**Hand-over after the visit to the water plant builder**

They build pump rooms and process lines and need a DN100 wafer butterfly valve that works on plant air. Staff must also be able to work it by hand when the air fails. We expect 3,000 a year, at a middle price.

- **Pipe:** it clamps between EN 1092 PN16 DN100 flanges (eight M16 on 180 mm), 52 mm face to face to EN 558 series 20.
- **Duty:** treated water and water-based liquids, 5 to 90 °C, no oil. 16 bar, tight in both directions. Shell test at 1.5 times that pressure, seat test at 1.1 times.
- **Air:** 6 bar, at times 8. At 6 bar the drive needs at least a tenth more torque than the valve takes. Full stroke within 3 s.
- **Failure:** if the 24 V signal drops (5 W at most per output), the valve shuts. If the air goes, it stays where it is.
- **By hand:** no more than 100 N, and it must hold part open when let go.
- **Travel:** a quarter turn, each end adjustable by at least 3 degrees.
- **Signals:** separate open and shut contacts for 230 V, 2 A; a position mark that can be read across the room; M20 cable entries; IP65, as the rooms are hosed down.
- **Room:** pipes run side by side at 300 mm centres, and 60 mm must stay free between neighbouring valves for a gloved hand. Nothing higher than 520 mm above the pipe's centre. One fitter lifts it, so 15 kg at most.
- **Spares:** they replace the air drive, its control valve and the position box separately, from any maker. Those joints follow ISO 5211, NAMUR and VDI/VDE 3845.

The maker is a valve works with its own machine shop. Its foundry pours stainless and iron in sand only, and its gear cutting stops at ordinary spur gears.

The designer's answer:

**What the disc asks for**

Everything above the pipe is sized by the torque to turn the disc, so I start there. At 16 bar the water pushes on the disc with 1.6 × π × 50² = 12.6 kN. Most of the torque is rubber friction at the rim. My estimate is 59 Nm at worst, still to be tested.

The seat is an EPDM channel, which suits hot water without oil. It buttons over a 38 mm wide rib in the body. A bonded lining would save the groove, but then a worn seat scraps the body. The seat is 54 mm wide in a 52 mm body, so it stands 1 mm proud on each side and is its own flange gasket. The disc has a radius of 51 mm in a 50 mm bore, and that 1 mm of squeeze seals both ways. Its hubs press 1 mm into flats around the stem holes.

The body is ductile iron. At the 24 bar shell test I let pressure act out to the seat's 131 mm diameter: 2.4 × 131 × 54 / 2 = 8.5 kN on each side of the ring. Beside the stem bore about 306 mm² is left, so the stress is 28 MPa. Four slotted lugs locate on the flange bolts.

The stem is 15.9 mm, of 420 stainless tempered to 650 MPa yield, with one 8 mm cross pin through the disc. The pin hole is the weak section: 444 mm³ of torsion modulus, which yields at about 165 Nm. Each of the two bushes next to the disc sees 6.3 kN over 15.9 × 19 mm, or 21 MPa, which a PTFE-lined bronze bush carries.

**Air that turns it, and lets go**

The valve must stay put without air, which rules out a spring-return drive. I take a double-acting rack and pinion. One piston on one rack would need a 106 mm bore and would push the pinion sideways with 5.3 kN. Two opposed pistons cancel that push.

With a 75 mm bore, each piston gives 0.6 × 4,418 = 2,650 N at 6 bar. On an 18-tooth, module 2 pinion that makes 2 × 2,650 × 18 mm = 95 Nm. If friction takes a fifth, 76 Nm remains. A 65 mm bore would leave 57 Nm, less than the valve takes. At 8 bar the drive stalls at 127 Nm. That is just over the 125 Nm of an ISO 5211 F05 joint, so both drive joints are F07.

The barrel lies along the pipe. Laid across, its 98 mm half length would leave only 52 mm to the next valve's handwheel.

A five-port spool valve on the NAMUR pad steers the air. A bought 3 W pilot feeds a 19 mm piston: 170 N at 6 bar, against 68 N of supply air on the 12 mm spool and at most 20 N of spring. When the signal drops, air and spring return the spool, and the pistons shut the valve.

**The hand drive**

A plain lever at 100 N would have to be 590 mm long, would sweep over the next pipe, and would not hold. A worm holds, but a worm always in mesh would also block the air drive. So the worm must swing out.

The worm is module 2 with a 5.1 degree lead angle, below the friction angle of greased steel on iron (about 8.5 degrees), so it locks itself. It drives a 28:1 segment, seven wheel turns for the stroke. At the 172 mm wheel, 59 Nm / 28 / 0.086 m = 24.5 N; with 37% efficiency in the teeth that is about 66 N, before bearing friction.

The worm's shaft runs in two eccentrics joined by a bail lever. Swung through 135 degrees, they carry the worm 5.55 mm out, which leaves it 0.68 mm clear of the tooth tips. A spring-loaded pin locks either position. Keys under the cover hold the eccentrics endways and stop their swing.

**Telling the control room**

The pinion's top slot turns a shaft in the switch box. Two cams trip two bought 5 A, 250 V microswitches, each 6 degrees before its end. The cams sit on 60 splines, so they are set by hand in 6 degree steps. The same shaft turns a coloured shell under a black mask and a clear dome.

**How 3,000 a year are made**

- **Sand cast and machined:** body, disc, gear housing and cover, handwheel. Sand needs a thick disc plate, so it is 6 mm.
- **Die cast in A380:** pistons, end caps, switch base and lid. They repay a die with their ribs, pockets and cored holes, and need draft.
- **Extruded 6063:** the actuator barrel, with its end-vent duct in the section.
- **Turned from bar:** stem, worm, segment, pinion, eccentrics, spool, switch shaft, pins and knob. The pinion has reliefs beside its teeth for the hob.
- **Moulded:** seat, dome, mask, indicator, pointer, cams, collars, rack shoes.
- **Laser cut:** bracket (then bent) and stop cam.
- **Other:** solenoid body and covers are milled from aluminium section, the clutch lever is bent from rod, springs are coiled and the gasket is cut from paper.

Seals, bushes, screws, dowels, pilot, coil, switches and terminals are bought.

**Putting it together**

Bushes and seat go into the body, then the disc, then the stem from above, then the pin. In the gearbox the worm goes in first, then the segment, eccentrics, keys and cover, and the handwheel last. In the actuator the stop cam goes in first, then the pistons, then the pinion from below, which slides up between their racks; clip, caps and stop screws follow. The three units are bolted together in the shut position, then solenoid valve, bracket and switch box are added.

**Check against the brief**

- **Flanges and 52 mm length:** met; the lug slots pass M16 on 180 mm, and the body is 52 mm long.
- **Tight at 16 bar, shell and seat tests:** to be tested. At the seat test the disc plate averages 144 MPa beside its spine, against about 205 MPa yield. The peak at mid-height is higher: a 39.8 mm strip on its own would see 232 MPa. It must be worked out, and the plate thickened if it yields.
- **5 to 90 °C:** EPDM suits it at the seat and stem. The heat that reaches the air drive's NBR seals is to be measured.
- **A tenth in hand at 6 bar:** 76 against 59 Nm, 1.3 times, on estimated friction; to be tested.
- **Stroke in 3 s:** a quarter litre of air through 3 to 4 mm drillings should take about 1 s; to be tested.
- **Signal failure:** met with the worm swung out; air and spring return the spool. With the worm engaged the valve stays put, as the brief asks when the air has gone. Staff must swing the worm out once the air is back, or a dropped signal won't shut the valve. That stays open: nothing in the model reports an engaged worm. It needs a contact on the clutch lever, and the buyer has yet to say whether that is enough.
- **Air failure:** seat friction has to hold the disc; to be tested under flow. If the air fades slowly, the spring returns the spool at about 1.2 bar (20 N on 170 mm²) with the signal still on, and the air left pushes towards shut with up to 19 Nm. Unless friction is shown to hold that, the supply needs a valve that dumps it sooner.
- **24 V, 5 W:** met, 3 W.
- **100 N by hand:** about 66 N before bearing friction, to be tested. Holding part open: met by the worm.
- **Ends adjustable by 3 degrees:** met, 5 degrees. Even then the pistons stay inside the barrel, 69.8 of 70 mm, and the rack tips clear the opposite piston by 0.9 mm.
- **Contacts, M20 entries:** met, 5 A at 250 V and two M20 × 1.5.
- **Mark read across the room:** to be tested; the dome is 52 mm across.
- **IP65:** to be tested, and only once glands replace the transit plugs.
- **60 mm between valves:** met, 75 mm.
- **520 mm height:** met, 461.5 mm.
- **15 kg:** met, 13.4 kg.
- **Standard joints:** met: F07 with M8 on 70 mm, NAMUR with M5 at 32 × 24 mm, VDI/VDE 3845 with M5 at 80 × 30 mm.
- **Middle price:** not costed.

I accept only the third and the fifth of these weak spots:

- Nothing limits the handwheel. On a jammed disc about 185 N at the rim, plus bearing friction, yields the stem at its pin. The wheel's hub needs a torque limiter that slips below that; it isn't in the model yet.
- Nothing stops someone from turning the air on with the worm still engaged, and the lever is later freed with up to 127 Nm on the teeth, so it can kick and the disc can slam. Before release, an air valve worked by the clutch lever must keep the drive vented until the worm is locked out. This need is missed: the model doesn't have the valve yet. Still to be worked out are its place along the lever's swing, a trip that waits until the lock pin has dropped in and not just until the lever has arrived, and ports wide enough to keep the stroke within 3 s.
- On its stop, the cam pushes 6.2 kN sideways at 6 bar. The upper pinion bush takes 84% of it over 16 × 6 mm: 54 MPa, and 72 MPa at 8 bar, against about 80 allowed.
- The rack's root is estimated at 110 to 128 MPa at 8 bar against a yield of 160, to be tested. Every stroke loads it again, so its fatigue life must be worked out before release.
- Without a worm-wheel hob, the segment's 11 tooth gaps are milled one by one, which is slow.

design.py (build123d, millimetres) builds the pieces and their assembly, and ends with product, the parts list, where each made piece names the folder of its shop programs. Its other words: bodies: what moves as one, the first standing still; joins: how the copies of a body hold; joints: a tree, each at 0 in the pose drawn; stops: copies that meet at the end of a range; couples: gears, screws, belts and cables; followers: pushed along until they touch; springs: their two ends; order: each copy with the way it comes from, and how far; show: about six seconds of the product at work; stands: false if it is held, hung or bolted down; mounted: what a wall, door or bench holds; yearly: how many are made in a year; spec: the ratings, loads, sizes and flows of such a product; aside: pushed off its place meanwhile; harnesses: wires and cables with their ends, holds and runs, cut to length; fills: oil, gas, sand, potting or vacuum in a vessel, not drawn. Part 1 of 3:

FILE: design.py
"""Wafer butterfly valve DN100 PN16 with declutchable worm gearbox, double-acting air actuator, solenoid valve and limit switch box."""
from collections import namedtuple
from math import acos, asin, atan2, ceil, cos, degrees, hypot, pi, radians, sin, sqrt, tan

from build123d import *


UP, DOWN, LEFT, RIGHT, FRONT, BACK = (0, 0, 1), (0, 0, -1), (-1, 0, 0), (1, 0, 0), (0, -1, 0), (0, 1, 0)
SIDES = (-1, 1)
CORNERS = [(a, b) for a in SIDES for b in SIDES]
FOOT = (Align.CENTER, Align.CENTER, Align.MIN)
CUT, KEEP = Mode.SUBTRACT, Mode.INTERSECT
Holes = namedtuple("Holes", "kind d depth way places")  # kind: drill, flat, ream, bore, tap, port (tapped, with a flat floor), or lead (the cone that leads a seal into a bore)
G18, G14, GLAND = 9.73, 13.16, 20
PITCH = {3: 0.5, 4: 0.7, 5: 0.8, 6: 1, 8: 1.25, G18: 0.907, G14: 1.337, GLAND: 1.5}
PLAY, TIGHT, DRAFT, DIE_STOCK = 0.05, 0.05, 1.5, 0.6
RING_GROOVE, SLIM_GROOVE = 2.15, 1.85  # widths for O-rings of 1.8 and 1.5 cord
LEAD_IN, LEAD_SLOPE = 0.9, tan(radians(30))
F07 = [(35 * a * cos(pi / 4), 35 * b * cos(pi / 4)) for a, b in CORNERS]  # ISO 5211 F07: four M8 on 70
F05 = [(25 * a * cos(pi / 4), 25 * b * cos(pi / 4)) for a, b in CORNERS]  # ISO 5211 F05: four M6 on 50
SPIGOT_D, SPIGOT_H, RECESS_H, SPIGOT_PLAY = 55, 2.5, 3, 0.15  # ISO 5211 F07 centring

# Valve, about the middle of the pipe
FACE_TO_FACE, BORE_D = 52, 100  # EN 558 series 20, between PN16 DN100 flanges
RING_D, SIDE_PAD_D, SIDE_PAD_H = 142, 145, 56
NECK_D, NECK_TOP, FLANGE_D, FLANGE_T, NECK_PAD_TOP = 32, 155, 90, 13, 110
BOSS_D, BOSS_END = 35, 101
LUG_R, LUG_ANGLE, LUG_W, LUG_SLOT, LUG_T = 92, 24, 40, 26, 8  # the slots pass M16 bolts on a 180 circle
SEAT_D, SEAT_W, RIB_D, RIB_W, HUB_FLAT = 131, 54, 116, 38, 48
SQUEEZE, STEM_SQUEEZE = 1, 0.4  # of the disc and the stem into the seat
DISC_R, DISC_H, DISC_T, DISC_RIM, DISC_BOSS_D, DISC_HUB_D = BORE_D / 2 + SQUEEZE, HUB_FLAT + SQUEEZE, 6, 8, 22, 25
DISC_BOSS_T, EDGE_R, EDGE_DEPTH = 31, 5, 1.25  # the boss along the pipe; the edge is rounded deeper than it enters the rubber
STEM_D, STEM_NECK_D, STEM_SQUARE, STEM_END, STEM_TOP, PIN_D, PIN_Z = 5 / 8 * IN, 3 / 4 * IN, 14, -76.5, 170, 8, 26  # stem of bar tempered to 650 MPa yield
PIN_STEPS, PIN_KNURL = [-15, (PIN_D + TIGHT, 15)], 2.5  # the knurl on its outer end keeps the pin in
BUSH_D, NECK_BUSH_D, BUSH_L, BUSH_END, NECK_BUSH_Z = 3 / 4 * IN, 7 / 8 * IN, 3 / 4 * IN, 77.5, 132.5
STEM_BORE = Holes("flat", BUSH_D, NECK_TOP + 3 + BUSH_END, DOWN, [(0, 0, NECK_TOP + 3)])
# The bushes seat on the bore's floor, flush with its first step and on its second; the stem carries its O-ring in and out
BODY_HOLES = [Holes("drill", 9, FLANGE_T + 2, DOWN, [(x, y, NECK_TOP) for x, y in F07]), Holes("bore", NECK_BUSH_D, NECK_TOP - NECK_BUSH_Z, DOWN, [(0, 0, NECK_TOP)]),
              *[Holes(kind, BUSH_D + 0.25, depth, DOWN, [(0, 0, NECK_BUSH_Z)]) for kind, depth in (("bore", NECK_BUSH_Z - BUSH_END), ("lead", LEAD_IN))]]
DISC_HOLES = [Holes("ream", STEM_D, 2 * DISC_H + 2, DOWN, [(0, 0, DISC_H)]), Holes("ream", PIN_D, DISC_BOSS_T + 2, FRONT, [(0, DISC_BOSS_T / 2, PIN_Z)])]
STEM_STEPS, STEM_GROOVES = [STEM_END, (STEM_D - PLAY, BUSH_END + 2), (STEM_NECK_D - PLAY, STEM_TOP)], [(16, 84, 2.65)]
STEM_HOLES = [Holes("ream", PIN_D, STEM_D + 2, FRONT, [(0, STEM_D / 2, PIN_Z)])]

# Gearbox, about the middle of its foot
CASE_PLAN = [(39, -42), (49, 6), (36, 16), (36, 65)]  # right half
CASE_SIDE, CASE_FRONT, CASE_BACK = CASE_PLAN[3][0], CASE_PLAN[0][1], CASE_PLAN[3][1]
CASE_ROOM = [(22, -28), (37, -16), (38, 5), (18, 32), (18, 60.5)]
CASE_BOTTOM, CASE_FLOOR, CASE_TOP, GASKET_T, M6_CLEAR = 4, 15, 51, 0.5, 6.6
COVER_T, PEDESTAL_H, PEDESTAL_W, PEDESTAL_T, COLUMN_D, BOLT_SEAT_D, BOLT_SEAT_AT = 9, 52, 66, 11, 40, 50, 35
WORM_MODULE, SEGMENT_TEETH, WORM_PITCH_D, WORM_L, SEGMENT_W = 2, 28, 22.4, 30, 18
WORM_LEAD, THROAT_R, SEGMENT_GAPS = pi * WORM_MODULE, WORM_PITCH_D / 2 - WORM_MODULE, [(k + 0.5) * 360 / SEGMENT_TEETH for k in range(-2, 9)]
WORM_PLAY, WORM_PHASE = 0.5, 0.47  # the thread is thinned, to swing freely in and out of the throat, and stands backed off from the shut stop
WORM_Y, WORM_Z, THROW = (WORM_MODULE * SEGMENT_TEETH + WORM_PITCH_D) / 2, 34.5, 2.3
CLUTCH_Y, CLUTCH_Z = WORM_Y + THROW, WORM_Z - THROW  # off dead centre, so that the worm leaves the teeth as soon as the lever moves
SEGMENT_D, SEGMENT_HUB_D, SEGMENT_FLANK, LOW_JOURNAL, TOP_JOURNAL, DRIVE_SQUARE, DRIVE_TOP = WORM_MODULE * (SEGMENT_TEETH + 3), 35, 10, 30, 25, 17, 121
SEGMENT_STEPS = [0, (LOW_JOURNAL - PLAY, CASE_FLOOR), (SEGMENT_HUB_D, CASE_TOP + GASKET_T - 0.4), (TOP_JOURNAL - PLAY, CASE_TOP + PEDESTAL_H + SPIGOT_H), (22.5, DRIVE_TOP)]
SEGMENT_GROOVES = [(LOW_JOURNAL - 3, 2, RING_GROOVE), (TOP_JOURNAL - 3, SEGMENT_STEPS[3][1] - 4, RING_GROOVE)]  # at the outer ends, so that both journals lie in the grease
SOCKET_DEPTH = 16
SEGMENT_HOLES = [Holes("drill", STEM_SQUARE + 0.5, SOCKET_DEPTH + 3, UP, [(0, 0, 0)])]
SHAFT_D, ECCENTRIC_D, ECCENTRIC_IN, ECCENTRIC_OUT = 12, 28, WORM_L / 2 + 1.1, 52
KEY_W, KEY_H, KEY_L, KEY_X, KEY_PLAY, SWING = 8, 7, 25, 24.5, 0.25, 135  # keys under the cover take the worm's thrust and end the eccentrics' swing
KEY_Z = CASE_TOP - KEY_H - 0.5
KEY_ROOT = KEY_Z - CLUTCH_Z - KEY_PLAY
DOWEL_D, DOWEL_L, DOWEL_IN, DOWELS = 5, 12, 7, [(43 * s, 4) for s in SIDES]  # they centre the cover and take the actuator's reaction
LEVER_D, LEVER_X, LEVER_H, LEVER_BEND, LEVER_ENDS = IN / 4, 44.5, 51.5, 10, (-3, 9.5)
LOCK, LOCK_D, LOCK_NOSE, LOCK_IN, LOCK_PULL, LOCK_ROOM, ARM_R = (19, 2), 7, 5, 3.5, 4, 14, (15.5, 6.5)
ARM_GAP = 1.6  # the arm passes the cast side of the cover
CASE_STOP_X, CASE_STOP_Y, CASE_SCREWS = 21, CASE_FRONT + 2, [(s * x, y) for s in SIDES for x, y in ((33.5, -35.5), (27.5, 59))]
WHEEL_D, WHEEL_X, RIM_W, RIM_T, HUB_X, HUB_END, HUB_D, HUB_PLATE_D, WHEEL_PIN_X = 172, 138, 24, 14, 100, 132, 30, 60, 108
SPOKE_W, SPOKE_ANGLE, GRIPS = 24, 160, 9
WORM_STEPS = [-34, (SHAFT_D - PLAY, -WORM_L / 2), (WORM_PITCH_D + 2 * WORM_MODULE, WORM_L / 2), (SHAFT_D - PLAY, HUB_END)]
WORM_GROOVES = [(9, ECCENTRIC_OUT - 3.5, RING_GROOVE)]
WORM_HOLES = [Holes("drill", 4, SHAFT_D + 1, FRONT, [(0, SHAFT_D / 2, WHEEL_PIN_X)])]
WHEEL_HOLES = [Holes("ream", SHAFT_D, HUB_END - HUB_X + 3, UP, [(0, 0, HUB_X)]), Holes("drill", 4, HUB_D + 2, FRONT, [(0, HUB_D / 2 + 0.5, WHEEL_PIN_X)])]
ECCENTRIC_GROOVES = [(25, 32, RING_GROOVE)]
ECCENTRIC_STEPS = {s: [ECCENTRIC_IN, (ECCENTRIC_D - PLAY, CASE_SIDE + 0.1), *head]
                   for s, head in zip(SIDES, ([(30.5, CASE_SIDE + ARM_GAP), (53, ECCENTRIC_OUT)], [(36, ECCENTRIC_OUT)]))}
ECCENTRIC_HOLES = {s: [Holes("ream", SHAFT_D, deep, UP, [(-s * THROW, THROW, ECCENTRIC_IN)]), Holes("flat", LEVER_D + 0.15, r - end, FRONT, [(0, r, LEVER_X)]),
                       Holes("tap", 4, 6.5, DOWN, [(0, end + 4, ECCENTRIC_OUT)])] for s, deep, r, end in zip(SIDES, (19, 40), (ARM_R[0], 18), LEVER_ENDS)}
ECCENTRIC_HOLES[-1] += [Holes("flat", LOCK_D, LOCK_ROOM, UP, [(*LOCK, CASE_SIDE)]), Holes("drill", 4.1, 3, DOWN, [(*LOCK, ECCENTRIC_OUT)])]
ECCENTRIC_HOLES[1] += [Holes("lead", SHAFT_D, LEAD_IN, UP, ECCENTRIC_HOLES[1][0].places)]
LOCK_PIN_STEPS = [-LOCK_IN, (LOCK_NOSE, 0.4), (LOCK_D - 0.1, 4), (5, LOCK_ROOM - LOCK_PULL), (4, 21)]
KNOB_STEPS, KNOB_HOLES = [0, (12, 3), (22, 10)], [Holes("tap", 4, 6.2, UP, [(0, 0, 0)])]
CASE_HOLES = [Holes("flat", SEGMENT_HUB_D + 2, 3, DOWN, [(0, 0, CASE_FLOOR + 3)]), Holes("bore", LOW_JOURNAL, CASE_FLOOR + 4, DOWN, [(0, 0, CASE_FLOOR)]),
              Holes("tap", 6, 13, DOWN, [(x, y, CASE_TOP) for x, y in CASE_SCREWS]), Holes("port", 8, 12.5, UP, [(x, y, 0) for x, y in F07]),
              Holes("ream", DOWEL_D, DOWEL_IN, DOWN, [(x, y, CASE_TOP) for x, y in DOWELS]), Holes("lead", LOW_JOURNAL, LEAD_IN, DOWN, [(0, 0, CASE_FLOOR)]),
              Holes("bore", ECCENTRIC_D, 2 * CASE_SIDE + 2, RIGHT, [(-CASE_SIDE, CLUTCH_Y, CLUTCH_Z)]),
              *[Holes("lead", ECCENTRIC_D, LEAD_IN, (-s, 0, 0), [(s * CASE_SIDE, CLUTCH_Y, CLUTCH_Z)]) for s in SIDES],
              Holes("flat", LOCK_NOSE + 0.3, LOCK_IN + 0.7, RIGHT, [Vector(0, CLUTCH_Y, CLUTCH_Z) + Vector(-CASE_SIDE, -LOCK[0], LOCK[1]).rotate(Axis.X, -a) for a in (0, SWING)]),
              Holes("flat", 19, CASE_STOP_Y - CASE_FRONT, BACK, [(s * CASE_STOP_X, CASE_FRONT, WORM_Z) for s in SIDES]), Holes("tap", 8, 20, BACK, [(s * CASE_STOP_X, CASE_STOP_Y, WORM_Z) for s in SIDES])]
COVER_HOLES = [Holes("ream", TOP_JOURNAL, PEDESTAL_H + SPIGOT_H + 1, UP, [(0, 0, 0)]), Holes("drill", 9, PEDESTAL_T + 3, DOWN, [(x, y, PEDESTAL_H) for x, y in F07]),
               Holes("flat", 12, 2, DOWN, [(x, y, COVER_T + 1) for x, y in CASE_SCREWS]), Holes("drill", M6_CLEAR, COVER_T + 2, UP, [(x, y, 0) for x, y in CASE_SCREWS]),
               Holes("ream", DOWEL_D + 0.03, DOWEL_L - DOWEL_IN, UP, [(x, y, 0) for x, y in DOWELS]), Holes("lead", TOP_JOURNAL, LEAD_IN, UP, [(0, 0, 0)])]

# Actuator, about the middle of its bore
BARREL_L, BARREL_SIDE, BARREL_H, PAD_X, CYLINDER_D = 140, 42.5, 50, -52, 75
BARREL_OUTLINE = [(32, -BARREL_H), (32, -41), (BARREL_SIDE, -41), (BARREL_SIDE, 41), (24, 41), (24, BARREL_H), (-24, BARREL_H), (-24, 41),
                  (-BARREL_SIDE, 41), (-BARREL_SIDE, 5), (PAD_X, 3), (PAD_X, -41), (-32, -41), (-32, -BARREL_H)]
BARREL_ROUND, DUCT, DUCT_D = 2, (-33.5, -25), 4
CAP_T, CAP_H, CAP_D, CAP_WALL, CAP_SCREWS = 10, 28, 79, 3.5, [(31 * a, 34 * b) for a, b in CORNERS]
CAP_ROOM_R, CAP_SEAL_R, CAP_POCKETS = 36.5, 39.3, [(37.5 * a, 24.5 * b) for a, b in CORNERS[1:]]
SEAL_CORD, SEAL_GROOVE_W, SEAL_GROOVE_H = 2, 2.7, 1.5
MODULE, PINION_TEETH, PINION_W, BACKLASH = 2, 18, 32, 0.15  # 95 Nm at 6 bar before friction
PINION_D, RACK_LINE, STROKE = MODULE * (PINION_TEETH + 2), MODULE * PINION_TEETH / 2, pi * MODULE * PINION_TEETH / 4
PISTON_Y, PISTON_T, PISTON_D, RACK_L, RACK_W = 28, 12, CYLINDER_D - 0.5, 60, 28
NEST_R, NEST_X, NEST_DEPTH, PISTON_WEB = 31.5, -14.5, 8, 4  # when shut, the tip of each rack lies in a pocket of the other piston
RACK_GAPS = [k * pi * MODULE - PISTON_Y for k in range(-5, 2)]
PISTON_GROOVES = [(CYLINDER_D - 5.3, 2, 3.8), (CYLINDER_D - 3, 7.3, 3.15)]
PISTON_RIBS, PISTON_RIB_T, RACK_WEB, RACK_ROOT_R = (-11, 0, 11), 4.5, 6, 12  # the rack blends into the head
SHOE_X, SHOE_Z, SHOE_L, PEG_D = 34, -39.5, 20, 3
PISTON_HOLES = [Holes("drill", PEG_D, 4, LEFT, [(SHOE_X, 0, SHOE_Z)])]
LOW_BORE, TOP_BORE, PINION_NECK, PINION_TOP = 42, 20, 16, BARREL_H + 20  # VDI/VDE 3845: shaft 20 high
SLOT, HEAD_FLATS, HEAD_H, TOP_HOLES = 4, 12, 10, [(15 * a, 40 * b) for a, b in CORNERS]  # VDI/VDE 3845: slot 4 x 4, M5 at 80 x 30
CAM_Z, CAM_T, CAM_R, CAM_HUB_R, CAM_FLANK, CAM_SQUARE, CAM_CORNER = 29, 7.7, 20, 13.5, 8.5, 17, 4
WEB_LOW, WEB_TOP = 38, BARREL_H - 0.5  # both thrust washers lie on spot faces, with 0.3 of end play
STOP_Y, STOP_Z = 15.5, 32
NAMUR_Y, NAMUR_Z, NAMUR_HOLES = 17, -20, [(12 * a, 16 * b) for a, b in CORNERS]  # NAMUR pad: M5 at 32 x 24, two G1/4 ports 24 apart
PORT_Y = NAMUR_HOLES[3][0]
PINION_STEPS = [RECESS_H - BARREL_H, (LOW_BORE - 4 - PLAY, -42.1), (LOW_BORE - 0.2, -30), (PINION_D, PINION_W / 2), (26, CAM_Z), (22, CAM_Z + CAM_T - 0.5), (PINION_NECK - PLAY, PINION_TOP)]
PINION_GROOVES = [(LOW_BORE - 3.5, -40.9, 2.5), (30, -36, 36 - PINION_W / 2), (12, WEB_TOP + 2, 1.35), (PINION_NECK - 1.2, WEB_TOP + 6, 2.5)]
PINION_HOLES = [Holes("drill", DRIVE_SQUARE + 0.5, SOCKET_DEPTH + 3, UP, [(0, 0, PINION_STEPS[0])])]
BARREL_HOLES = [Holes("bore", LOW_BORE, BARREL_H - 25, UP, [(0, 0, -BARREL_H)]), Holes("flat", LOW_BORE - 0.5, WEB_LOW - CAM_Z, UP, [(0, 0, CAM_Z)]),
                Holes("drill", PINION_NECK + 0.5, 14, UP, [(0, 0, WEB_LOW)]), Holes("flat", 31, BARREL_H - WEB_TOP, DOWN, [(0, 0, BARREL_H)]),
                *[Holes(kind, TOP_BORE, depth, DOWN, [(0, 0, WEB_TOP)]) for kind, depth in (("bore", 9.3), ("lead", LEAD_IN))],
                Holes("lead", LOW_BORE, LEAD_IN, UP, [(0, 0, RECESS_H - BARREL_H)]), *[Holes("lead", CYLINDER_D, 1.2, (0, -s, 0), [(0, s * BARREL_L / 2, 0)]) for s in SIDES],
                Holes("tap", 8, 14.3, UP, [(x, y, -BARREL_H) for x, y in F07]), Holes("tap", 5, 9.5, DOWN, [(x, y, BARREL_H) for x, y in TOP_HOLES]),
                *[Holes("tap", 5, 14, (0, -s, 0), [(x, s * BARREL_L / 2, z) for x, z in CAP_SCREWS]) for s in SIDES],
                Holes("tap", 8, 36, RIGHT, [(-BARREL_SIDE, s * STOP_Y, STOP_Z) for s in SIDES]),
                Holes("port", 5, 9.3, RIGHT, [(PAD_X, NAMUR_Y + y, NAMUR_Z + z) for y, z in NAMUR_HOLES]),
                Holes("port", G14, 12.5, RIGHT, [(PAD_X, NAMUR_Y + s * PORT_Y, NAMUR_Z) for s in SIDES]),
                Holes("drill", 3.5, DUCT[0] - PAD_X - 14, RIGHT, [(PAD_X + 14, NAMUR_Y - PORT_Y, DUCT[1] + 1)]),
                Holes("drill", 3.5, 8, RIGHT, [(PAD_X + 14, NAMUR_Y + PORT_Y - 3.5, NAMUR_Z + 2)])]
CAP_HOLES = [Holes("drill", 5.5, CAP_T, UP, [(x, y, 0) for x, y in CAP_SCREWS])]
POINTER_D, POINTER_H = 38, 18
HOOK_W, HOOK_T, HOOK_Z, BARB, BARB_H = 6, 1.2, 3, 0.4, 3.8  # two hooks of the pointer snap into the pinion's top groove

# Solenoid valve, about the middle of its body
BLOCK_W, BLOCK_L, BLOCK_H, PILOT_L, END_L, PLATE_L, COIL_L = 22, 64, 40, 21, 5, 7, 29
SPOOL_D, SPOOL_Z, SPOOL_STROKE, STATION, PILOT_D, PILOT_DEPTH, EXHAUST_Y = 12, 2, 7, 9.5, 19, 15, 21
FEED, BLOCK_SCREWS, MOUNT_SCREWS = (0, 16), [(7.5, -15), (-7.5, 15)], NAMUR_HOLES[::3]
END_RECESS, NOTCH_W, NOTCH_DEPTH, TUBE = 1.4, 9.5, 5, (-1, -1)  # the tube is off centre, so that the coil clears the actuator
WAY_D, WORK_D, VENT_Y, GALLERY_DEPTH = 4, 3, 18.7, 0.5
# Each cross hole opens into a gallery with ramps, so that no O-ring meets a drilled edge
GALLERIES = [[(SPOOL_D / 2 + h * GALLERY_DEPTH, y + s * (d / 2 + 0.1 + (1 - h) * GALLERY_DEPTH / LEAD_SLOPE)) for s, h in ((-1, 0), (-1, 1), (1, 1), (1, 0))]
             for y, d in ((-VENT_Y, WAY_D), (-STATION, WORK_D), (0, WAY_D), (STATION, WORK_D), (VENT_Y, WAY_D))]
SPOOL_END = BLOCK_L / 2 + END_RECESS - SPOOL_STROKE
SPOOL_LANDS = [2.2 - BLOCK_L / 2, -STATION - SPOOL_STROKE / 2, STATION - SPOOL_STROKE / 2, SPOOL_END - END_RECESS - 2.2]
SPOOL_STEPS = [-BLOCK_L / 2 - PILOT_DEPTH, (PILOT_D - 0.3, 6 - BLOCK_L / 2 - PILOT_DEPTH), (SPOOL_D - 0.2, SPOOL_END)]
SPOOL_WAISTS = [(8.5, a + 2, b - a - 4) for a, b in zip(SPOOL_LANDS, SPOOL_LANDS[1:])]
SPOOL_GROOVES = [(PILOT_D - 2.7, SPOOL_STEPS[0] + 2, SLIM_GROOVE)] + [(SPOOL_D - 2.7, y - SLIM_GROOVE / 2, SLIM_GROOVE) for y in SPOOL_LANDS]  # squeezed 10%, to slide lightly
# Supply air passes through the spool to its spring end and returns it; the larger pilot piston overcomes both
SPOOL_HOLES = [Holes("flat", 6, 12, DOWN, [(0, 0, SPOOL_END)]), Holes("drill", 3, SPOOL_END, DOWN, [(0, 0, SPOOL_END)]), Holes("drill", 2.5, 10, FRONT, [(0, 4.25, 1.5)])]
BLOCK_HOLES = [Holes("port", G14, 12.5, UP, [(0, 0, -BLOCK_H / 2)]), Holes("port", G18, 8.5, UP, [(0, s * EXHAUST_Y, -BLOCK_H / 2) for s in SIDES]),
               Holes("drill", WAY_D, 11, UP, [(0, s * VENT_Y, -11) for s in SIDES]), Holes("drill", WAY_D, FEED[1] + 7, UP, [(0, 0, -6)]),  # the supply goes on across the bore to the pilot's feed
               Holes("flat", 20, 1.5, LEFT, [(BLOCK_W / 2, s * PORT_Y, 0) for s in SIDES]), Holes("drill", WORK_D, 7, LEFT, [(BLOCK_W / 2, a * STATION, SPOOL_Z + 2 * b) for a, b in CORNERS]),
               Holes("drill", 5.3, BLOCK_W - 4, LEFT, [(BLOCK_W / 2, y, z) for y, z in MOUNT_SCREWS]), *[Holes("lead", SPOOL_D, LEAD_IN, (0, -s, 0), [(0, s * BLOCK_L / 2, SPOOL_Z)]) for s in SIDES],
               *[Holes("tap", 3, 7, (0, -s, 0), [(x, s * BLOCK_L / 2, z) for x, z in BLOCK_SCREWS]) for s in SIDES],
               Holes("drill", 3.4, BLOCK_L / 2, BACK, [(FEED[0], -BLOCK_L / 2, FEED[1])]), Holes("ream", SPOOL_D, BLOCK_L + 1, BACK, [(0, -BLOCK_L / 2, SPOOL_Z)])]
PILOT_SEALS = [(FEED[0], 0, FEED[1]), (FEED[0], -PILOT_L, FEED[1]), (0, -PILOT_L, SPOOL_Z)]
PILOT_HOLES = [Holes("flat", PILOT_D + 1, 2.5, FRONT, [(0, 0, SPOOL_Z)]), Holes("bore", PILOT_D, PILOT_DEPTH, FRONT, [(0, 0, SPOOL_Z)]), Holes("flat", 12, 1, FRONT, [(0, -PILOT_DEPTH, SPOOL_Z)]),
               Holes("flat", 6, 1.2, FRONT, PILOT_SEALS[:1]), Holes("flat", 6, 1.2, BACK, PILOT_SEALS[1:]), Holes("drill", 2.5, PILOT_L, BACK, PILOT_SEALS[1:]),
               Holes("drill", 3.2, PILOT_L + 1, BACK, [(x, -PILOT_L, z) for x, z in BLOCK_SCREWS]), Holes("drill", 1.5, 5, RIGHT, [(-BLOCK_W / 2, -1.6, SPOOL_Z)]),
               Holes("lead", PILOT_D, 0.8, FRONT, [(0, -2.5, SPOOL_Z)])]
END_HOLES = [Holes("flat", 16.5, END_RECESS, BACK, [(0, 0, SPOOL_Z)]), Holes("flat", 6, 1.5, BACK, [(0, END_RECESS, SPOOL_Z)]), Holes("drill", 3.4, END_L + 1, FRONT, [(x, END_L, z) for x, z in BLOCK_SCREWS])]
LOCK_SPRING = dict(wire=0.6, outer=6.5, active_coils=5, free_length=13, fitted_length=LOCK_ROOM - LOCK_PIN_STEPS[2][1])
SPOOL_SPRING = dict(wire=0.7, outer=5.6, active_coils=13, free_length=28, fitted_length=SPOOL_HOLES[0].depth + SPOOL_STROKE + END_HOLES[1].depth)

# Bracket, about the top of the actuator
SHEET, BEND_R, BRACKET_W, BRACKET_H, BRACKET_Y, FOOT_END, FOOT_H = 2.28, 2, 50, 30, 31, 49, 29
CLAMP_X, CLAMP_Z, CLAMP_SLOT, BRIDGE_HOLE, BRIDGE_LEG, M5_CLEAR, CLINCH_D = 16.5, 19, 6, 20, 20, 5.5, 6.4
CLAMP_SLOTS = [(s * CLAMP_X, CLAMP_Z - CLAMP_SLOT / 2 + 1) for s in SIDES]
BRIDGE_HOLES = [Holes("drill", M6_CLEAR, SHEET + 1, DOWN, [(x, y, BRACKET_H) for x, y in F05]),
                *[Holes("drill", CLINCH_D, SHEET + 1, (0, -b, 0), [(a * CLAMP_X, b * (BRACKET_Y - SHEET), CLAMP_Z)]) for a, b in CORNERS]]

# Switch box, about its shaft at the lid's joint
BOX_R, BOX_W, BOX_BACK, BOX_CORNER, BOX_WALL, BOX_RIM, BOWL_H, BASE_H, LID_H, EAR_H = 45, 80, 58, 24, 2.5, 12, 20, 28, 19, 7
LID_SCREWS, DOME_SCREWS = [(35 * s, y) for s in SIDES for y in (-35, 53)], [(26 * a, 26 * b) for a, b in CORNERS]
ENTRY_X, ENTRY_Y, ENTRY_Z = 45, 34, -13.5
SPINDLE_D, SPINDLE_BUSH_D, SPINDLE_TOP, SPINDLE_FLAT, SPINDLE_FLAT_L, HUB_TOP = 10, 12, 31, 4, 8, -17.5
SPINDLE_STEPS = [PINION_TOP - BARREL_H - BRACKET_H - BASE_H - SLOT + 0.3, (SPINDLE_D - PLAY, SPINDLE_TOP)]
SPINDLE_GROOVES = [(7, -24, RING_GROOVE), (7, 14, RING_GROOVE), (8, HUB_TOP, 1.1), (8, -BASE_H - 1.3, 1.1)]
SWITCH_X, SWITCH_T, SWITCH_Z, SWITCH_HOLES, SWITCH_TABS = 21.5, 10.3, {1: -5.5, -1: 1.5}, [(5.15, -17), (-5.15, 5.2)], 12
# A spring between the cams holds each on a splined collar; pushed off it, a cam turns by hand in steps of 6 degrees
TRIP_Z, TRIP_GAP, TRIP_R, TRIP_NOSE, TRIP_NOSE_R, TRIP_T, TRIP_CUP = -2, 3, 9.5, 9.5, 3, 6, 2
SPLINES, SPLINE_R, SPLINE_DEPTH, SPLINE_L, COLLAR_L, CAM_PIN_D, CAM_PIN_Z = 60, 8, 0.5, 2.5, 7, 2, 10.5
COLLAR_Z = TRIP_GAP / 2 + TRIP_T - SPLINE_L
CAM_SPRING = dict(wire=0.7, outer=12.5, active_coils=2.5, free_length=14, fitted_length=TRIP_GAP + 2 * TRIP_CUP)
SPINDLE_HOLES = [Holes("drill", CAM_PIN_D, SPINDLE_D + 1, FRONT, [(0, SPINDLE_D / 2, TRIP_Z + s * CAM_PIN_Z) for s in SIDES])]
TRIP_SET = radians(24)  # each cam stops short of its nose, and trips its switch 6 degrees before the end
TRIP_ANGLES = (TRIP_SET, pi / 2 - TRIP_SET)
BLADE_X, BLADE_Y, BLADE_L, BLADE_W, BLADE_T, BLADE_FREE = 12.7, -18, 27, 4, 0.4, 8.5  # the switches' levers: hinge, size and free angle
TO_NOSE = Vector(BLADE_X - TRIP_NOSE * cos(TRIP_SET), TRIP_NOSE * sin(TRIP_SET) - BLADE_Y)
BLADE_TRAVEL = BLADE_FREE - degrees(atan2(TO_NOSE.X, TO_NOSE.Y) - asin((TRIP_NOSE_R + BLADE_T / 2) / TO_NOSE.length))
STRIP_Y, STRIP_Z, STRIP_PITCH, STRIP_SCREW_X, EARTH = 33, -5.5, 7, 7, (0, 18.5, -10)  # the strip stands above the entries, its mouths level with the rim
POSTS = [(s * (SWITCH_X + x), y, z - SWITCH_T / 2) for s, z in SWITCH_Z.items() for x, y in SWITCH_HOLES] + [(s * STRIP_SCREW_X, STRIP_Y, STRIP_Z) for s in SIDES]
BASE_HOLES = [Holes("ream", SPINDLE_BUSH_D, 12, DOWN, [(0, 0, HUB_TOP)]), Holes("tap", 5, 16, DOWN, [(x, y, 0) for x, y in LID_SCREWS]),
              Holes("tap", 3, 6.5, DOWN, POSTS), Holes("tap", 4, 6.5, DOWN, [EARTH]), Holes("tap", 6, 9.5, UP, [(x, y, -BASE_H) for x, y in F05]),
              *[Holes("port", GLAND, 19, (-s, 0, 0), [(s * ENTRY_X, ENTRY_Y, ENTRY_Z)]) for s in SIDES]]
LID_HOLES = [Holes("ream", SPINDLE_D, 10, UP, [(0, 0, LID_H - 8)]), Holes("drill", 5.5, EAR_H + 1, UP, [(x, y, 0) for x, y in LID_SCREWS]),
             Holes("tap", 4, 7.7, DOWN, [(x, y, LID_H) for x, y in DOME_SCREWS]), Holes("lead", SPINDLE_D, LEAD_IN, UP, [(0, 0, LID_H - 8)])]
DOME_R, DOME_WALL, MASK_R, MASK_WALL, INDICATOR_R, INDICATOR_Z, DOME_FLANGE_R = 26, 2, 23.7, 1.5, 21.7, 2, 31
DOME_FLANGE_T, DOME_GROOVE, MASK_TABS = 3.5, (53.4, 57.6, 1.1), (50, 4, MASK_WALL)

# Heights above the floor
Z_PIPE = LUG_R * cos(radians(LUG_ANGLE)) + LUG_W / 2
Z_GEAR = Z_PIPE + NECK_TOP
Z_WORM, Z_CLUTCH, Z_COVER = Z_GEAR + WORM_Z, Z_GEAR + CLUTCH_Z, Z_GEAR + CASE_TOP + GASKET_T
Z_AIR = Z_COVER + PEDESTAL_H + BARREL_H
Z_BRACKET = Z_AIR + BARREL_H
Z_BOX = Z_BRACKET + BRACKET_H + BASE_H
X_BLOCK, Z_BLOCK = PAD_X - BLOCK_W / 2, Z_AIR + NAMUR_Z


# Features
def rod(d, length, places=((0, 0, 0),), way=UP, mode=Mode.ADD, draft=0):
    with Locations(*[Plane(p, z_dir=way) for p in places]):
        if draft:
            Cone(d / 2, d / 2 - length * tan(radians(draft)), length, align=FOOT, mode=mode)
        else:
            Cylinder(d / 2, length, align=FOOT, mode=mode)


def block(size, *places, mode=Mode.ADD):
    with Locations(*places):
        Box(*size, align=FOOT, mode=mode)


def pilot(h):
    """Diameter and depth of the drill that makes or prepares a hole."""
    if h.kind in ("tap", "port"):
        return round(h.d - PITCH[h.d] + 0.01, 1), h.depth + 1.6 * PITCH[h.d]
    return {"ream": (ceil(2 * h.d - 1) / 2 if h.d > 13 else round(h.d - 0.2, 1), h.depth + 0.6), "bore": (ceil(2 * h.d - 1) / 2, h.depth)}.get(h.kind, (h.d, h.depth))


def drill(table):
    for h in table:
        d, depth = pilot(h)
        point = d / 2 / tan(radians(59)) if h.kind in ("drill", "ream", "tap") else 0
        side = [(d / 2 + depth * LEAD_SLOPE, 0)] if h.kind == "lead" else [(h.d / 2, 0), (h.d / 2, h.depth), (d / 2, h.depth)]
        tool = spun(dict.fromkeys([(0, 0), *side, (d / 2, depth), (0, depth + point)]))
        with Locations(*[Plane(p, z_dir=h.way) for p in h.places]):
            add(tool, mode=CUT)


def rounded(points):
    """A polygon; a third number rounds that corner."""
    with BuildSketch() as sketch:
        with BuildLine():
            Polyline([p[:2] for p in points], close=True)
        make_face()
        for p in points:
            if p[2:]:
                fillet(sketch.vertices().sort_by_distance((*p[:2], 0))[0], p[2])
    return sketch.sketch


def spun(points):
    with BuildPart() as part:
        with BuildSketch(Plane.XZ):
            add(rounded(points))
        revolve()
    return part.part


def contour(steps, edge=0.4):
    """Radius and height along a shaft, from its start and the diameter and end of each step; outer corners are chamfered."""
    points, z, sizes = [], steps[0], [0, *(d for d, _ in steps[1:]), 0]
    for (d, end), before, after in zip(steps[1:], sizes, sizes[2:]):
        points += [(d / 2 - edge, z), (d / 2, z + edge)] if d > before else [(d / 2, z)]
        points += [(d / 2, end - edge), (d / 2 - edge, end)] if d > after else [(d / 2, end)]
        z = end
    return [(0, steps[0]), *points, (0, z)]


def groove(grooves):
    for root, z, width in grooves:
        add(ring(root, root + 12, width, z), mode=CUT)


def ring(bore, outside, height, z=0):
    return spun([(bore / 2, z), (outside / 2, z), (outside / 2, z + height), (bore / 2, z + height)])


def both_sides(half, radius):
    return rounded([(x, y, radius) for x, y in half] + [(-x, y, radius) for x, y in half[::-1]])


def polar(r, angle):
    return Vector(r * cos(angle), r * sin(angle))


def pear(big, small, tip):
    """A circle at the origin and a smaller one at tip, with their tangents."""
    way, spread = atan2(tip[1], tip[0]), acos((big - small) / hypot(*tip))
    with BuildSketch() as sketch:
        with BuildLine():
            back = ThreePointArc(*[polar(big, way + a) for a in (spread, pi, -spread)])
            nose = ThreePointArc(*[Vector(tip) + polar(small, way + a) for a in (-spread, 0, spread)])
            Line(back @ 1, nose @ 0)
            Line(nose @ 1, back @ 0)
        make_face()
    return sketch.sketch


def quadrant(radius, hub, flank):
    """A quarter circle on a hub, its flanks set back from the axes."""
    with BuildSketch() as sketch:
        Circle(radius)
        with Locations((radius - flank, radius - flank)):
            Rectangle(2 * radius, 2 * radius, mode=KEEP)
        Circle(hub)
    return sketch.sketch


def gear(module, teeth):
    """Involute teeth of 20 degrees, the first on the x axis."""
    pitch, angle = module * teeth / 2, radians(20)
    base, root, tip = pitch * cos(angle), pitch - 1.25 * module, pitch + module
    half = (module * pi / 2 - BACKLASH) / (2 * pitch) + tan(angle) - angle
    flank = [(r, half - tan(acos(base / r)) + acos(base / r)) for r in (base + (tip - base) * (k / 4) ** 1.5 for k in range(5))]
    with BuildSketch() as sketch:
        with BuildLine():
            for a in (2 * pi * k / teeth for k in range(teeth)):
                rise, fall = (Spline([polar(r, a + s * t) for r, t in flank]) for s in SIDES)
                ThreePointArc(rise @ 1, polar(tip, a), fall @ 1)
                Polyline(fall @ 0, polar(root, a + half), polar(root, a + 2 * pi / teeth - half), polar(base, a + 2 * pi / teeth - half))
        make_face()
    return sketch.face()


def tooth_gap(module, line, z=0, play=0):
    """The gap of a rack or worm whose teeth point to +x."""
    corners = [(line + h * module, module * (pi / 4 + h * tan(radians(20))) + play / 2) for h in (-1.25, 1.2)]
    return [(x, z - w) for x, w in corners] + [(x, z + w) for x, w in corners[::-1]]


def seal_groove(plan, inset=0):
    with BuildPart() as part:
        with BuildSketch():
            add(plan(inset - SEAL_GROOVE_W / 2))
            add(plan(inset + SEAL_GROOVE_W / 2), mode=CUT)
        extrude(amount=SEAL_GROOVE_H, both=True)
    return part.part


# Valve
def lug_plate():
    ways = [radians(90 * a + LUG_ANGLE * b) for a, b in CORNERS]
    with BuildPart() as part:
        with BuildSketch(Plane.XZ) as lugs:
            for a in ways:
                with Locations(polar(LUG_R, a)):
                    add(pear(LUG_W / 2, 13, tuple(polar(-35, a))))
            Rectangle(LUG_W + 10, 2 * LUG_R)
            Circle(RING_D / 2 - 3)
            fillet([v for v in lugs.vertices() if abs(hypot(v.X, v.Y) - RING_D / 2 + 3) < 0.01 and abs(v.Y) > 1], 14)
            fillet([v for v in lugs.vertices() if abs(abs(v.Y) - LUG_R) < 0.01], 3)
            for a in ways:
                with Locations(polar(LUG_R, a)):
                    add(pear(LUG_SLOT / 2, 10, tuple(polar(-12, a))), mode=CUT)
        extrude(amount=LUG_T / 2, both=True, taper=4)
        fillet([e for f in part.faces().filter_by(Axis.Y) for e in f.edges()], 2)
    return part.part


def body_casting(stock=2):
    under = NECK_TOP - FLANGE_T - stock - 0.6
    with BuildPart() as part:
        with BuildSketch(Plane.XZ):
            with Locations((0, NECK_PAD_TOP / 2)):
                RectangleRounded(NECK_D + 1, NECK_PAD_TOP, 7)
        extrude(amount=NECK_D / 2 + 0.5, both=True, taper=3)
        fillet([e for f in part.faces().filter_by(Axis.Y) for e in f.edges()], 5)
        add(spun([(0, -BOSS_END), (BOSS_D / 2, 0.5 - BOSS_END, 4), (BOSS_D / 2, -10), (NECK_D / 2, -10), (NECK_D / 2, under - 0.5, 3), (NECK_D / 2 + 7, under + 1), (0, under + 1)]))
        with BuildPart():
            with BuildSketch(Plane.XZ):
                with Locations((0, NECK_TOP - FLANGE_T / 2)):
                    Rectangle(FLANGE_D + 4, 2 * (NECK_TOP - under) - FLANGE_T)
            extrude(amount=FLANGE_D / 2 + 1, both=True, taper=1.1)
            rod(FLANGE_D, NECK_TOP + 5, mode=KEEP)
        with BuildSketch(Plane.XZ):
            Circle(RING_D / 2)
        extrude(amount=FACE_TO_FACE / 2 + stock, both=True, taper=DRAFT)
        with BuildSketch(Plane.XZ):
            Circle(SIDE_PAD_D / 2)
            Rectangle(SIDE_PAD_D + 2, SIDE_PAD_H, mode=KEEP)
        extrude(amount=FACE_TO_FACE / 2 - 2, both=True, taper=DRAFT)
        add(lug_plate())
        for way in (FRONT, BACK):
            rod(RIB_D - 2 * stock - 1, FACE_TO_FACE, way=way, mode=CUT, draft=-2)
    return part.part


def make_valve_body():
    with BuildPart() as part:
        add(body_casting())
        for s in SIDES:
            rod(SIDE_PAD_D, 5, [(0, s * FACE_TO_FACE / 2, 0)], (0, s, 0), CUT)
            rod(SEAT_D, 10, [(0, s * RIB_W / 2, 0)], (0, s, 0), CUT)
        rod(RIB_D, RIB_W, [(0, -RIB_W / 2, 0)], BACK, CUT)
        split(bisect_by=Plane.XY.offset(NECK_TOP), keep=Keep.BOTTOM)
        rod(SPIGOT_D, RECESS_H, [(0, 0, NECK_TOP)], DOWN, CUT)
        add(ring(BOLT_SEAT_D, FLANGE_D + 2, -4, NECK_TOP - FLANGE_T), mode=CUT)
        drill([STEM_BORE, *BODY_HOLES])
    return part.part


def make_seat():
    half = [(BORE_D / 2, 18), (BORE_D / 2 + 2.5, SEAT_W / 2, 1.5), (SEAT_D / 2, SEAT_W / 2, 1), (SEAT_D / 2, RIB_W / 2), (RIB_D / 2, RIB_W / 2)]
    with BuildPart() as part:
        add(spun(half + [(r, -y, *rest) for r, y, *rest in half[::-1]]), rotation=(90, 0, 0))
        for s in SIDES:
            rod(DISC_HUB_D + 5, 4, [(0, 0, s * HUB_FLAT)], (0, 0, s))
        rod(STEM_D - 2 * STEM_SQUEEZE, SEAT_D, [(0, 0, -SEAT_D / 2)], mode=CUT)
    return part.part


def disc_casting(stock=2):
    half = [(0, DISC_T / 2), (DISC_R - 7, DISC_T / 2), (DISC_R - 4, DISC_RIM / 2), (DISC_R + stock, DISC_T / 2 - 0.5)]
    boss = [(DISC_BOSS_D / 2 - 1, DISC_H - 9), (DISC_HUB_D / 2, DISC_H - 5), (DISC_HUB_D / 2, DISC_H - 1.5, 3), (DISC_HUB_D / 2 - 1.5 - stock, DISC_H + stock), (0, DISC_H + stock + 0.5)]
    with BuildPart() as part:
        add(spun(half + [(DISC_R + stock + 0.2, 0)] + [(r, -y) for r, y in half[::-1]]), rotation=(90, 0, 0))
        add(spun([(r, -z, *rest) for r, z, *rest in boss[::-1]] + boss))
        with BuildPart() as spine:
            with BuildSketch():
                SlotOverall(DISC_BOSS_T, DISC_BOSS_D + 0.4, rotation=90)
            extrude(amount=DISC_H - 5.5, both=True)
            fillet([e for f in spine.faces().filter_by(Axis.Z) for e in f.edges()], 4)
    return part.part


def disc_edge(steps):
    """Radius and place along the pipe of points across the rounded sealing edge."""
    reach = acos(1 - EDGE_DEPTH / EDGE_R)
    return [(DISC_R - EDGE_R * (1 - cos(reach * k / steps)), EDGE_R * sin(reach * k / steps)) for k in range(-steps, steps + 1)]


def make_disc():
    with BuildPart() as part:
        add(disc_casting())
        Box(RING_D, RING_D, 2 * DISC_H, mode=KEEP)
        with BuildSketch():
            Rectangle(DISC_R - EDGE_DEPTH, 2 * DISC_BOSS_T, align=(Align.MIN, Align.CENTER))
            with Locations((DISC_R - EDGE_R, 0)):
                Circle(EDGE_R)
        revolve(axis=Axis.Y, mode=KEEP)
        drill(DISC_HOLES)
    return part.part


def flats(across, z, count=4, start=0):
    """Flats on a shaft's end, from z up."""
    with Locations((0, 0, z)), PolarLocations(across / 2 + 10, count, start):
        Box(20, 40, 40, align=FOOT, mode=CUT)


def make_stem():
    with BuildPart() as part:
        add(spun(contour(STEM_STEPS, 1)))
        groove(STEM_GROOVES)
        flats(STEM_SQUARE - PLAY, NECK_TOP - 1)
        drill(STEM_HOLES)
    return part.part


def make_disc_pin():
    return spun(contour(PIN_STEPS, 0.6))


# Gearbox
def case_core(stock=2):
    with BuildPart() as part:
        room = Pos(Z=CASE_TOP + stock) * both_sides(CASE_ROOM, 5)
        extrude(room, CASE_TOP - CASE_FLOOR, DOWN, taper=2)
        fillet(part.edges().group_by(Axis.Z)[0], 3)
        extrude(room, 20, UP, taper=5)  # core print
    return part.part


def case_casting(stock=2):
    with BuildPart() as part:
        with BuildSketch(Plane.XY.offset(CASE_TOP + stock)):
            add(both_sides([(x + stock * (x == CASE_SIDE), y) for x, y in CASE_PLAN], 3))
        extrude(amount=CASE_BOTTOM - CASE_TOP - stock, taper=1.1)
        with BuildSketch(Plane.YZ):
            add(rounded([(-60, 0), (0, 0), (CASE_BACK - 1, 10, 19), (CASE_BACK + 2, 60), (-60, 60)]))
        extrude(amount=60, both=True, mode=KEEP)
        with BuildSketch(Plane.XY.offset(14)):
            RectangleRounded(PEDESTAL_W + 2, PEDESTAL_W + 2, 9)
        extrude(amount=-14 - SPIGOT_H - stock, taper=DRAFT)
        add(case_core(stock), mode=CUT)
    return part.part


def keyways():
    with BuildSketch() as sketch:
        with Locations(*[(s * KEY_X, CLUTCH_Y) for s in SIDES]):
            SlotOverall(KEY_L + KEY_PLAY, KEY_W + 2 * PLAY, rotation=90)
    return sketch.sketch


def make_gear_housing():
    with BuildPart() as part:
        add(case_casting())
        block((200, 200, CASE_TOP + SPIGOT_H), (0, 0, -SPIGOT_H), mode=KEEP)
        add(ring(SPIGOT_D - SPIGOT_PLAY, 120, -5), mode=CUT)
        block((10, 60, 60), *[(s * (CASE_SIDE + 5), CASE_PLAN[2][1] + 29, 0) for s in SIDES], mode=CUT)
        extrude(Pos(Z=KEY_Z) * keyways(), CASE_TOP - KEY_Z, mode=CUT)
        drill(CASE_HOLES)
    return part.part


def make_cover_gasket():
    with BuildPart() as part:
        with BuildSketch():
            add(both_sides(CASE_PLAN, 3))
            add(both_sides(CASE_ROOM, 5), mode=CUT)
            with Locations(*CASE_SCREWS):
                Circle(M6_CLEAR / 2, mode=CUT)
            with Locations(*DOWELS):
                Circle(DOWEL_D / 2 + 0.2, mode=CUT)
        extrude(amount=GASKET_T, dir=UP)
    return part.part


def cover_casting(stock=2):
    top = PEDESTAL_H + SPIGOT_H + stock
    with BuildPart() as part:
        for plan, front, back, low, high in ((both_sides(CASE_PLAN, 3), CASE_FRONT, CASE_BACK, -stock - 0.5, COVER_T + 0.5),
                                             (both_sides([(PEDESTAL_W / 2, s * PEDESTAL_W / 2) for s in SIDES], 10), -PEDESTAL_W / 2, PEDESTAL_W / 2, PEDESTAL_H - PEDESTAL_T - stock - 0.3, top)):
            with BuildPart():
                with BuildSketch(Plane.YZ):
                    add(rounded([(front, low), (back, low), (back, high), (front, high)]))
                extrude(amount=50, both=True, taper=1.1)
                extrude(plan, 70, both=True, mode=KEEP)
        rod(COLUMN_D, PEDESTAL_H)
        for plane in (Plane.XZ, Plane.YZ):
            with BuildPart():
                for z, reach in ((1, 41), (PEDESTAL_H - PEDESTAL_T + 1, 31)):
                    with BuildSketch(Plane((0, 0, z), plane.x_dir, UP)):
                        add(rounded([(-reach, -3.5, 3), (0, -4.5), (reach, -3.5, 3), (reach, 3.5, 3), (0, 4.5), (-reach, 3.5, 3)]))
                loft(ruled=True)
    return part.part


def make_gear_cover():
    with BuildPart() as part:
        add(cover_casting())
        block((200, 200, PEDESTAL_H + SPIGOT_H), (0, 0, 0), mode=KEEP)
        add(ring(SPIGOT_D - SPIGOT_PLAY, 120, 5, PEDESTAL_H), mode=CUT)
        rod(BOLT_SEAT_D, 4, [(a * BOLT_SEAT_AT, b * BOLT_SEAT_AT, PEDESTAL_H - PEDESTAL_T) for a, b in CORNERS], DOWN, CUT)
        drill(COVER_HOLES)
    return part.part


def throat_gap():
    """The tooth gap on the x axis that the worm sweeps: each slice of its thread rolls on the wheel as a rack."""
    worm, wheel, slope = WORM_PITCH_D / 2, WORM_MODULE * SEGMENT_TEETH / 2, tan(radians(20))

    def contact(y, z, side):
        r = hypot(y, z)
        along = side * (WORM_LEAD / 4 - (r - worm) * slope) + WORM_MODULE / 2 * atan2(z, y)
        touch = (y - worm) / (side * slope * y / r + WORM_MODULE / 2 * z / r ** 2)
        return polar(hypot(touch, WORM_Y - y), atan2(touch, WORM_Y - y) + (along - touch) / wheel)

    with BuildPart() as part:
        for z in (k * (SEGMENT_W + 0.2) / 8 for k in range(-4, 5)):
            tip, floor = (sqrt((worm + h * WORM_MODULE) ** 2 - z ** 2) for h in (1, 1.25))
            with BuildSketch(Plane.XY.offset(z)):
                with BuildLine():
                    rise, fall = (Spline([contact(tip + (THROAT_R - 0.5 - tip) * k / 4, z, s) for k in range(5)]) for s in SIDES)
                    ThreePointArc(rise @ 0, polar(WORM_Y - floor, atan2(z, floor) / SEGMENT_TEETH), fall @ 0)
                    Polyline(rise @ 1, (WORM_Y, 0), fall @ 1)
                make_face()
        loft()
    return part.part


def make_segment_gear():
    gap = throat_gap()
    with BuildPart() as part:
        with BuildSketch(Plane.XY.offset(WORM_Z)) as plan:
            add(quadrant(SEGMENT_D / 2, SEGMENT_HUB_D / 2, SEGMENT_FLANK))
            fillet([v for v in plan.vertices() if hypot(v.X, v.Y) < SEGMENT_HUB_D / 2 + 1], IN / 4)
        extrude(amount=SEGMENT_W / 2, both=True)
        with Locations((0, 0, WORM_Z)):
            Torus(WORM_Y, THROAT_R, rotation=(0, 0, 180), mode=CUT)
            with Locations(*[Rot(Z=angle) for angle in SEGMENT_GAPS]):
                add(gap, mode=CUT)
        add(spun(contour(SEGMENT_STEPS)))
        groove(SEGMENT_GROOVES)
        flats(DRIVE_SQUARE - PLAY, SEGMENT_STEPS[3][1])
        block((STEM_SQUARE, STEM_SQUARE, SOCKET_DEPTH), (0, 0, 0), mode=CUT)
        drill(SEGMENT_HOLES)
    return part.part


def make_worm():
    with BuildPart() as turn:
        with BuildLine():
            Helix(WORM_LEAD, WORM_LEAD, WORM_PITCH_D / 2)
        with BuildSketch(Plane.XZ):
            add(rounded(tooth_gap(WORM_MODULE, WORM_PITCH_D / 2, play=WORM_PLAY)))
        sweep(is_frenet=True)
    with BuildPart() as part:
        add(spun(contour(WORM_STEPS)), rotation=(0, 0, 45))
        for k in range(-4, 3):
            with Locations((0, 0, (k + WORM_PHASE) * WORM_LEAD)):
                add(turn.part, mode=CUT)
        groove(WORM_GROOVES)
        drill(WORM_HOLES)
    return part.part


def eccentric(side):
    half = radians(SWING / 2)
    apex = KEY_ROOT / cos(half)
    with BuildPart() as part:
        add(spun(contour(ECCENTRIC_STEPS[side])))
        groove(ECCENTRIC_GROOVES)
        with BuildSketch(Plane.XY.offset(KEY_X)):  # the key's groove runs out in two flats
            Circle(ECCENTRIC_D / 2 + 1)
            add(rounded([(apex, 0, KEY_ROOT), *[(apex - 60 * sin(half), 60 * s * cos(half)) for s in (1, -1)]]), rotation=90 + side * SWING / 2, mode=CUT)
        extrude(amount=(KEY_W + KEY_PLAY) / 2, both=True, mode=CUT)
        drill(ECCENTRIC_HOLES[side])
    return part.part


def make_wheel_eccentric():
    return eccentric(1)


def make_lock_eccentric():
    with BuildPart() as part:
        add(eccentric(-1))
        extrude(pear(*ARM_R, LOCK), ECCENTRIC_OUT, UP, mode=KEEP)
    return part.part


def make_clutch_lever():
    with BuildPart() as part:
        with BuildLine(Plane.XZ):
            FilletPolyline((-LEVER_X, LEVER_ENDS[0]), (-LEVER_X, LEVER_H), (LEVER_X, LEVER_H), (LEVER_X, LEVER_ENDS[1]), radius=LEVER_BEND)
        with BuildSketch(Plane((-LEVER_X, 0, LEVER_ENDS[0]))):
            Circle(LEVER_D / 2)
        sweep()
    return part.part


def make_lock_pin():
    return spun(contour(LOCK_PIN_STEPS, 0.3))

def make_lock_knob():
    with BuildPart() as part:
        add(spun(contour(KNOB_STEPS, 1.2)))
        drill(KNOB_HOLES)
    return part.part


def wheel_casting(stock=2):
    outer, inner, plate = WHEEL_D / 2, WHEEL_D / 2 - RIM_T, HUB_PLATE_D / 2
    with BuildPart() as part:
        add(spun([(outer, HUB_END), (outer - 0.5, WHEEL_X + RIM_W / 2, 5), (inner + 0.5, WHEEL_X + RIM_W / 2, 5), (inner, HUB_END),
                  (inner + 0.3, WHEEL_X - RIM_W / 2, 5.5), (outer - 0.3, WHEEL_X - RIM_W / 2, 5.5)]))
        for r in (outer + 23, inner - 23):  # finger grips
            with Locations((0, 0, WHEEL_X + RIM_W / 2 + 1)), PolarLocations(r, GRIPS, SPOKE_ANGLE + 180 / GRIPS):
                Sphere(26, rotation=(0, 0, 90), mode=CUT)
        with BuildPart():
            add(spun([(plate - 4, HUB_END - 11), (inner + 4, HUB_END - 1), (inner + 4, HUB_END + 7), (plate - 4, HUB_END + 0.5)]))
            with BuildSketch(Plane.XY.offset(HUB_END)) as windows:
                Circle(inner + 1.5)
                Circle(plate - 2, mode=CUT)
                with PolarLocations(inner / 2 + 5, 3, SPOKE_ANGLE):
                    Rectangle(inner, SPOKE_W, mode=CUT)
                fillet([v for v in windows.vertices() if abs(v.Y) > 0.01], 14)
            extrude(amount=12, both=True, taper=-3, mode=CUT)
        add(spun([(0, HUB_X - stock), (HUB_D / 2 - 0.5, HUB_X - stock), (HUB_D / 2 + 0.5, HUB_END - 13, 4), (plate - 0.5, HUB_END - 13, 3), (plate, HUB_END), (plate - 0.5, HUB_END + 2), (0, HUB_END + 2)]))
    return part.part


def make_handwheel():
    with BuildPart() as part:
        add(wheel_casting())
        split(bisect_by=Plane.XY.offset(HUB_X))
        drill(WHEEL_HOLES)
    return part.part


# Actuator
def barrel_outline():
    return rounded([(x, z, BARREL_ROUND) for x, z in BARREL_OUTLINE])


def cap_seal_path(inset=0):
    with BuildSketch() as sketch:
        Circle(CAP_SEAL_R - inset)
        with Locations(DUCT):
            Circle(DUCT_D / 2 + 1.8 - inset)
        fillet([v for v in sketch.vertices() if v.X < 0 and abs(hypot(v.X, v.Y) - CAP_SEAL_R + inset) < 0.01], 4 + inset)
    return sketch.sketch


def make_actuator_housing():
    with BuildPart() as part:
        with BuildSketch(Plane.XZ):
            add(barrel_outline())
            Circle(CYLINDER_D / 2, mode=CUT)
            with Locations(DUCT):
                Circle(DUCT_D / 2, mode=CUT)
        extrude(amount=BARREL_L / 2, both=True)
        rod(SPIGOT_D, RECESS_H, [(0, 0, -BARREL_H)], mode=CUT)
        drill(BARREL_HOLES)
    return part.part


def cap_casting(stock=DIE_STOCK):
    with BuildPart() as part:
        with BuildSketch(Plane.XY.offset(-stock)):
            add(barrel_outline())
        extrude(amount=CAP_T + stock, taper=2)
        fillet(part.edges().group_by(Axis.Z)[-1], 1)
        add(spun([(0, CAP_T - 1), (CAP_D / 2, CAP_T - 1), (CAP_D / 2 - 4, CAP_H, 4), (0, CAP_H)]))
        add(spun([(0, -stock), (CAP_ROOM_R, -stock), (CAP_ROOM_R - 0.6, CAP_T), (CAP_D / 2 - 3.5 - CAP_WALL, CAP_H - CAP_WALL, 2), (0, CAP_H - CAP_WALL)]), mode=CUT)
        add(seal_groove(cap_seal_path), mode=CUT)
        with BuildSketch(Plane.XY.offset(-stock)):  # air notch from the duct
            SlotCenterPoint(Vector(DUCT) * 0.9, Vector(DUCT) * 0.99, DUCT_D - 0.8)
        extrude(amount=5, taper=5, mode=CUT)
        with BuildSketch(Plane.XY.offset(-stock)):  # cored pockets
            for y, length in ((44.5, 40), (-44.5, 58)):
                with Locations((0, y)):
                    SlotOverall(length, 5)
            add(rounded([(PAD_X + 2.5, 0, 1.5), (PAD_X + 2.5, -38.5, 1.5), (-36.5, -38.5, 1.5), (-36.5, -32, 1.5), (-41, -28, 1.5), (-41, -16, 1.5), (-43.5, 0, 1.5)]))
        extrude(amount=CAP_T - 2.5, taper=4, mode=CUT)
        rod(5, CAP_T - 2.5, [(x, y, -stock) for x, y in CAP_SCREWS + CAP_POCKETS], mode=CUT, draft=4)
        rod(10, 2, [(x, y, CAP_T - 1.5) for x, y in CAP_SCREWS], mode=CUT, draft=-6)
    return part.part
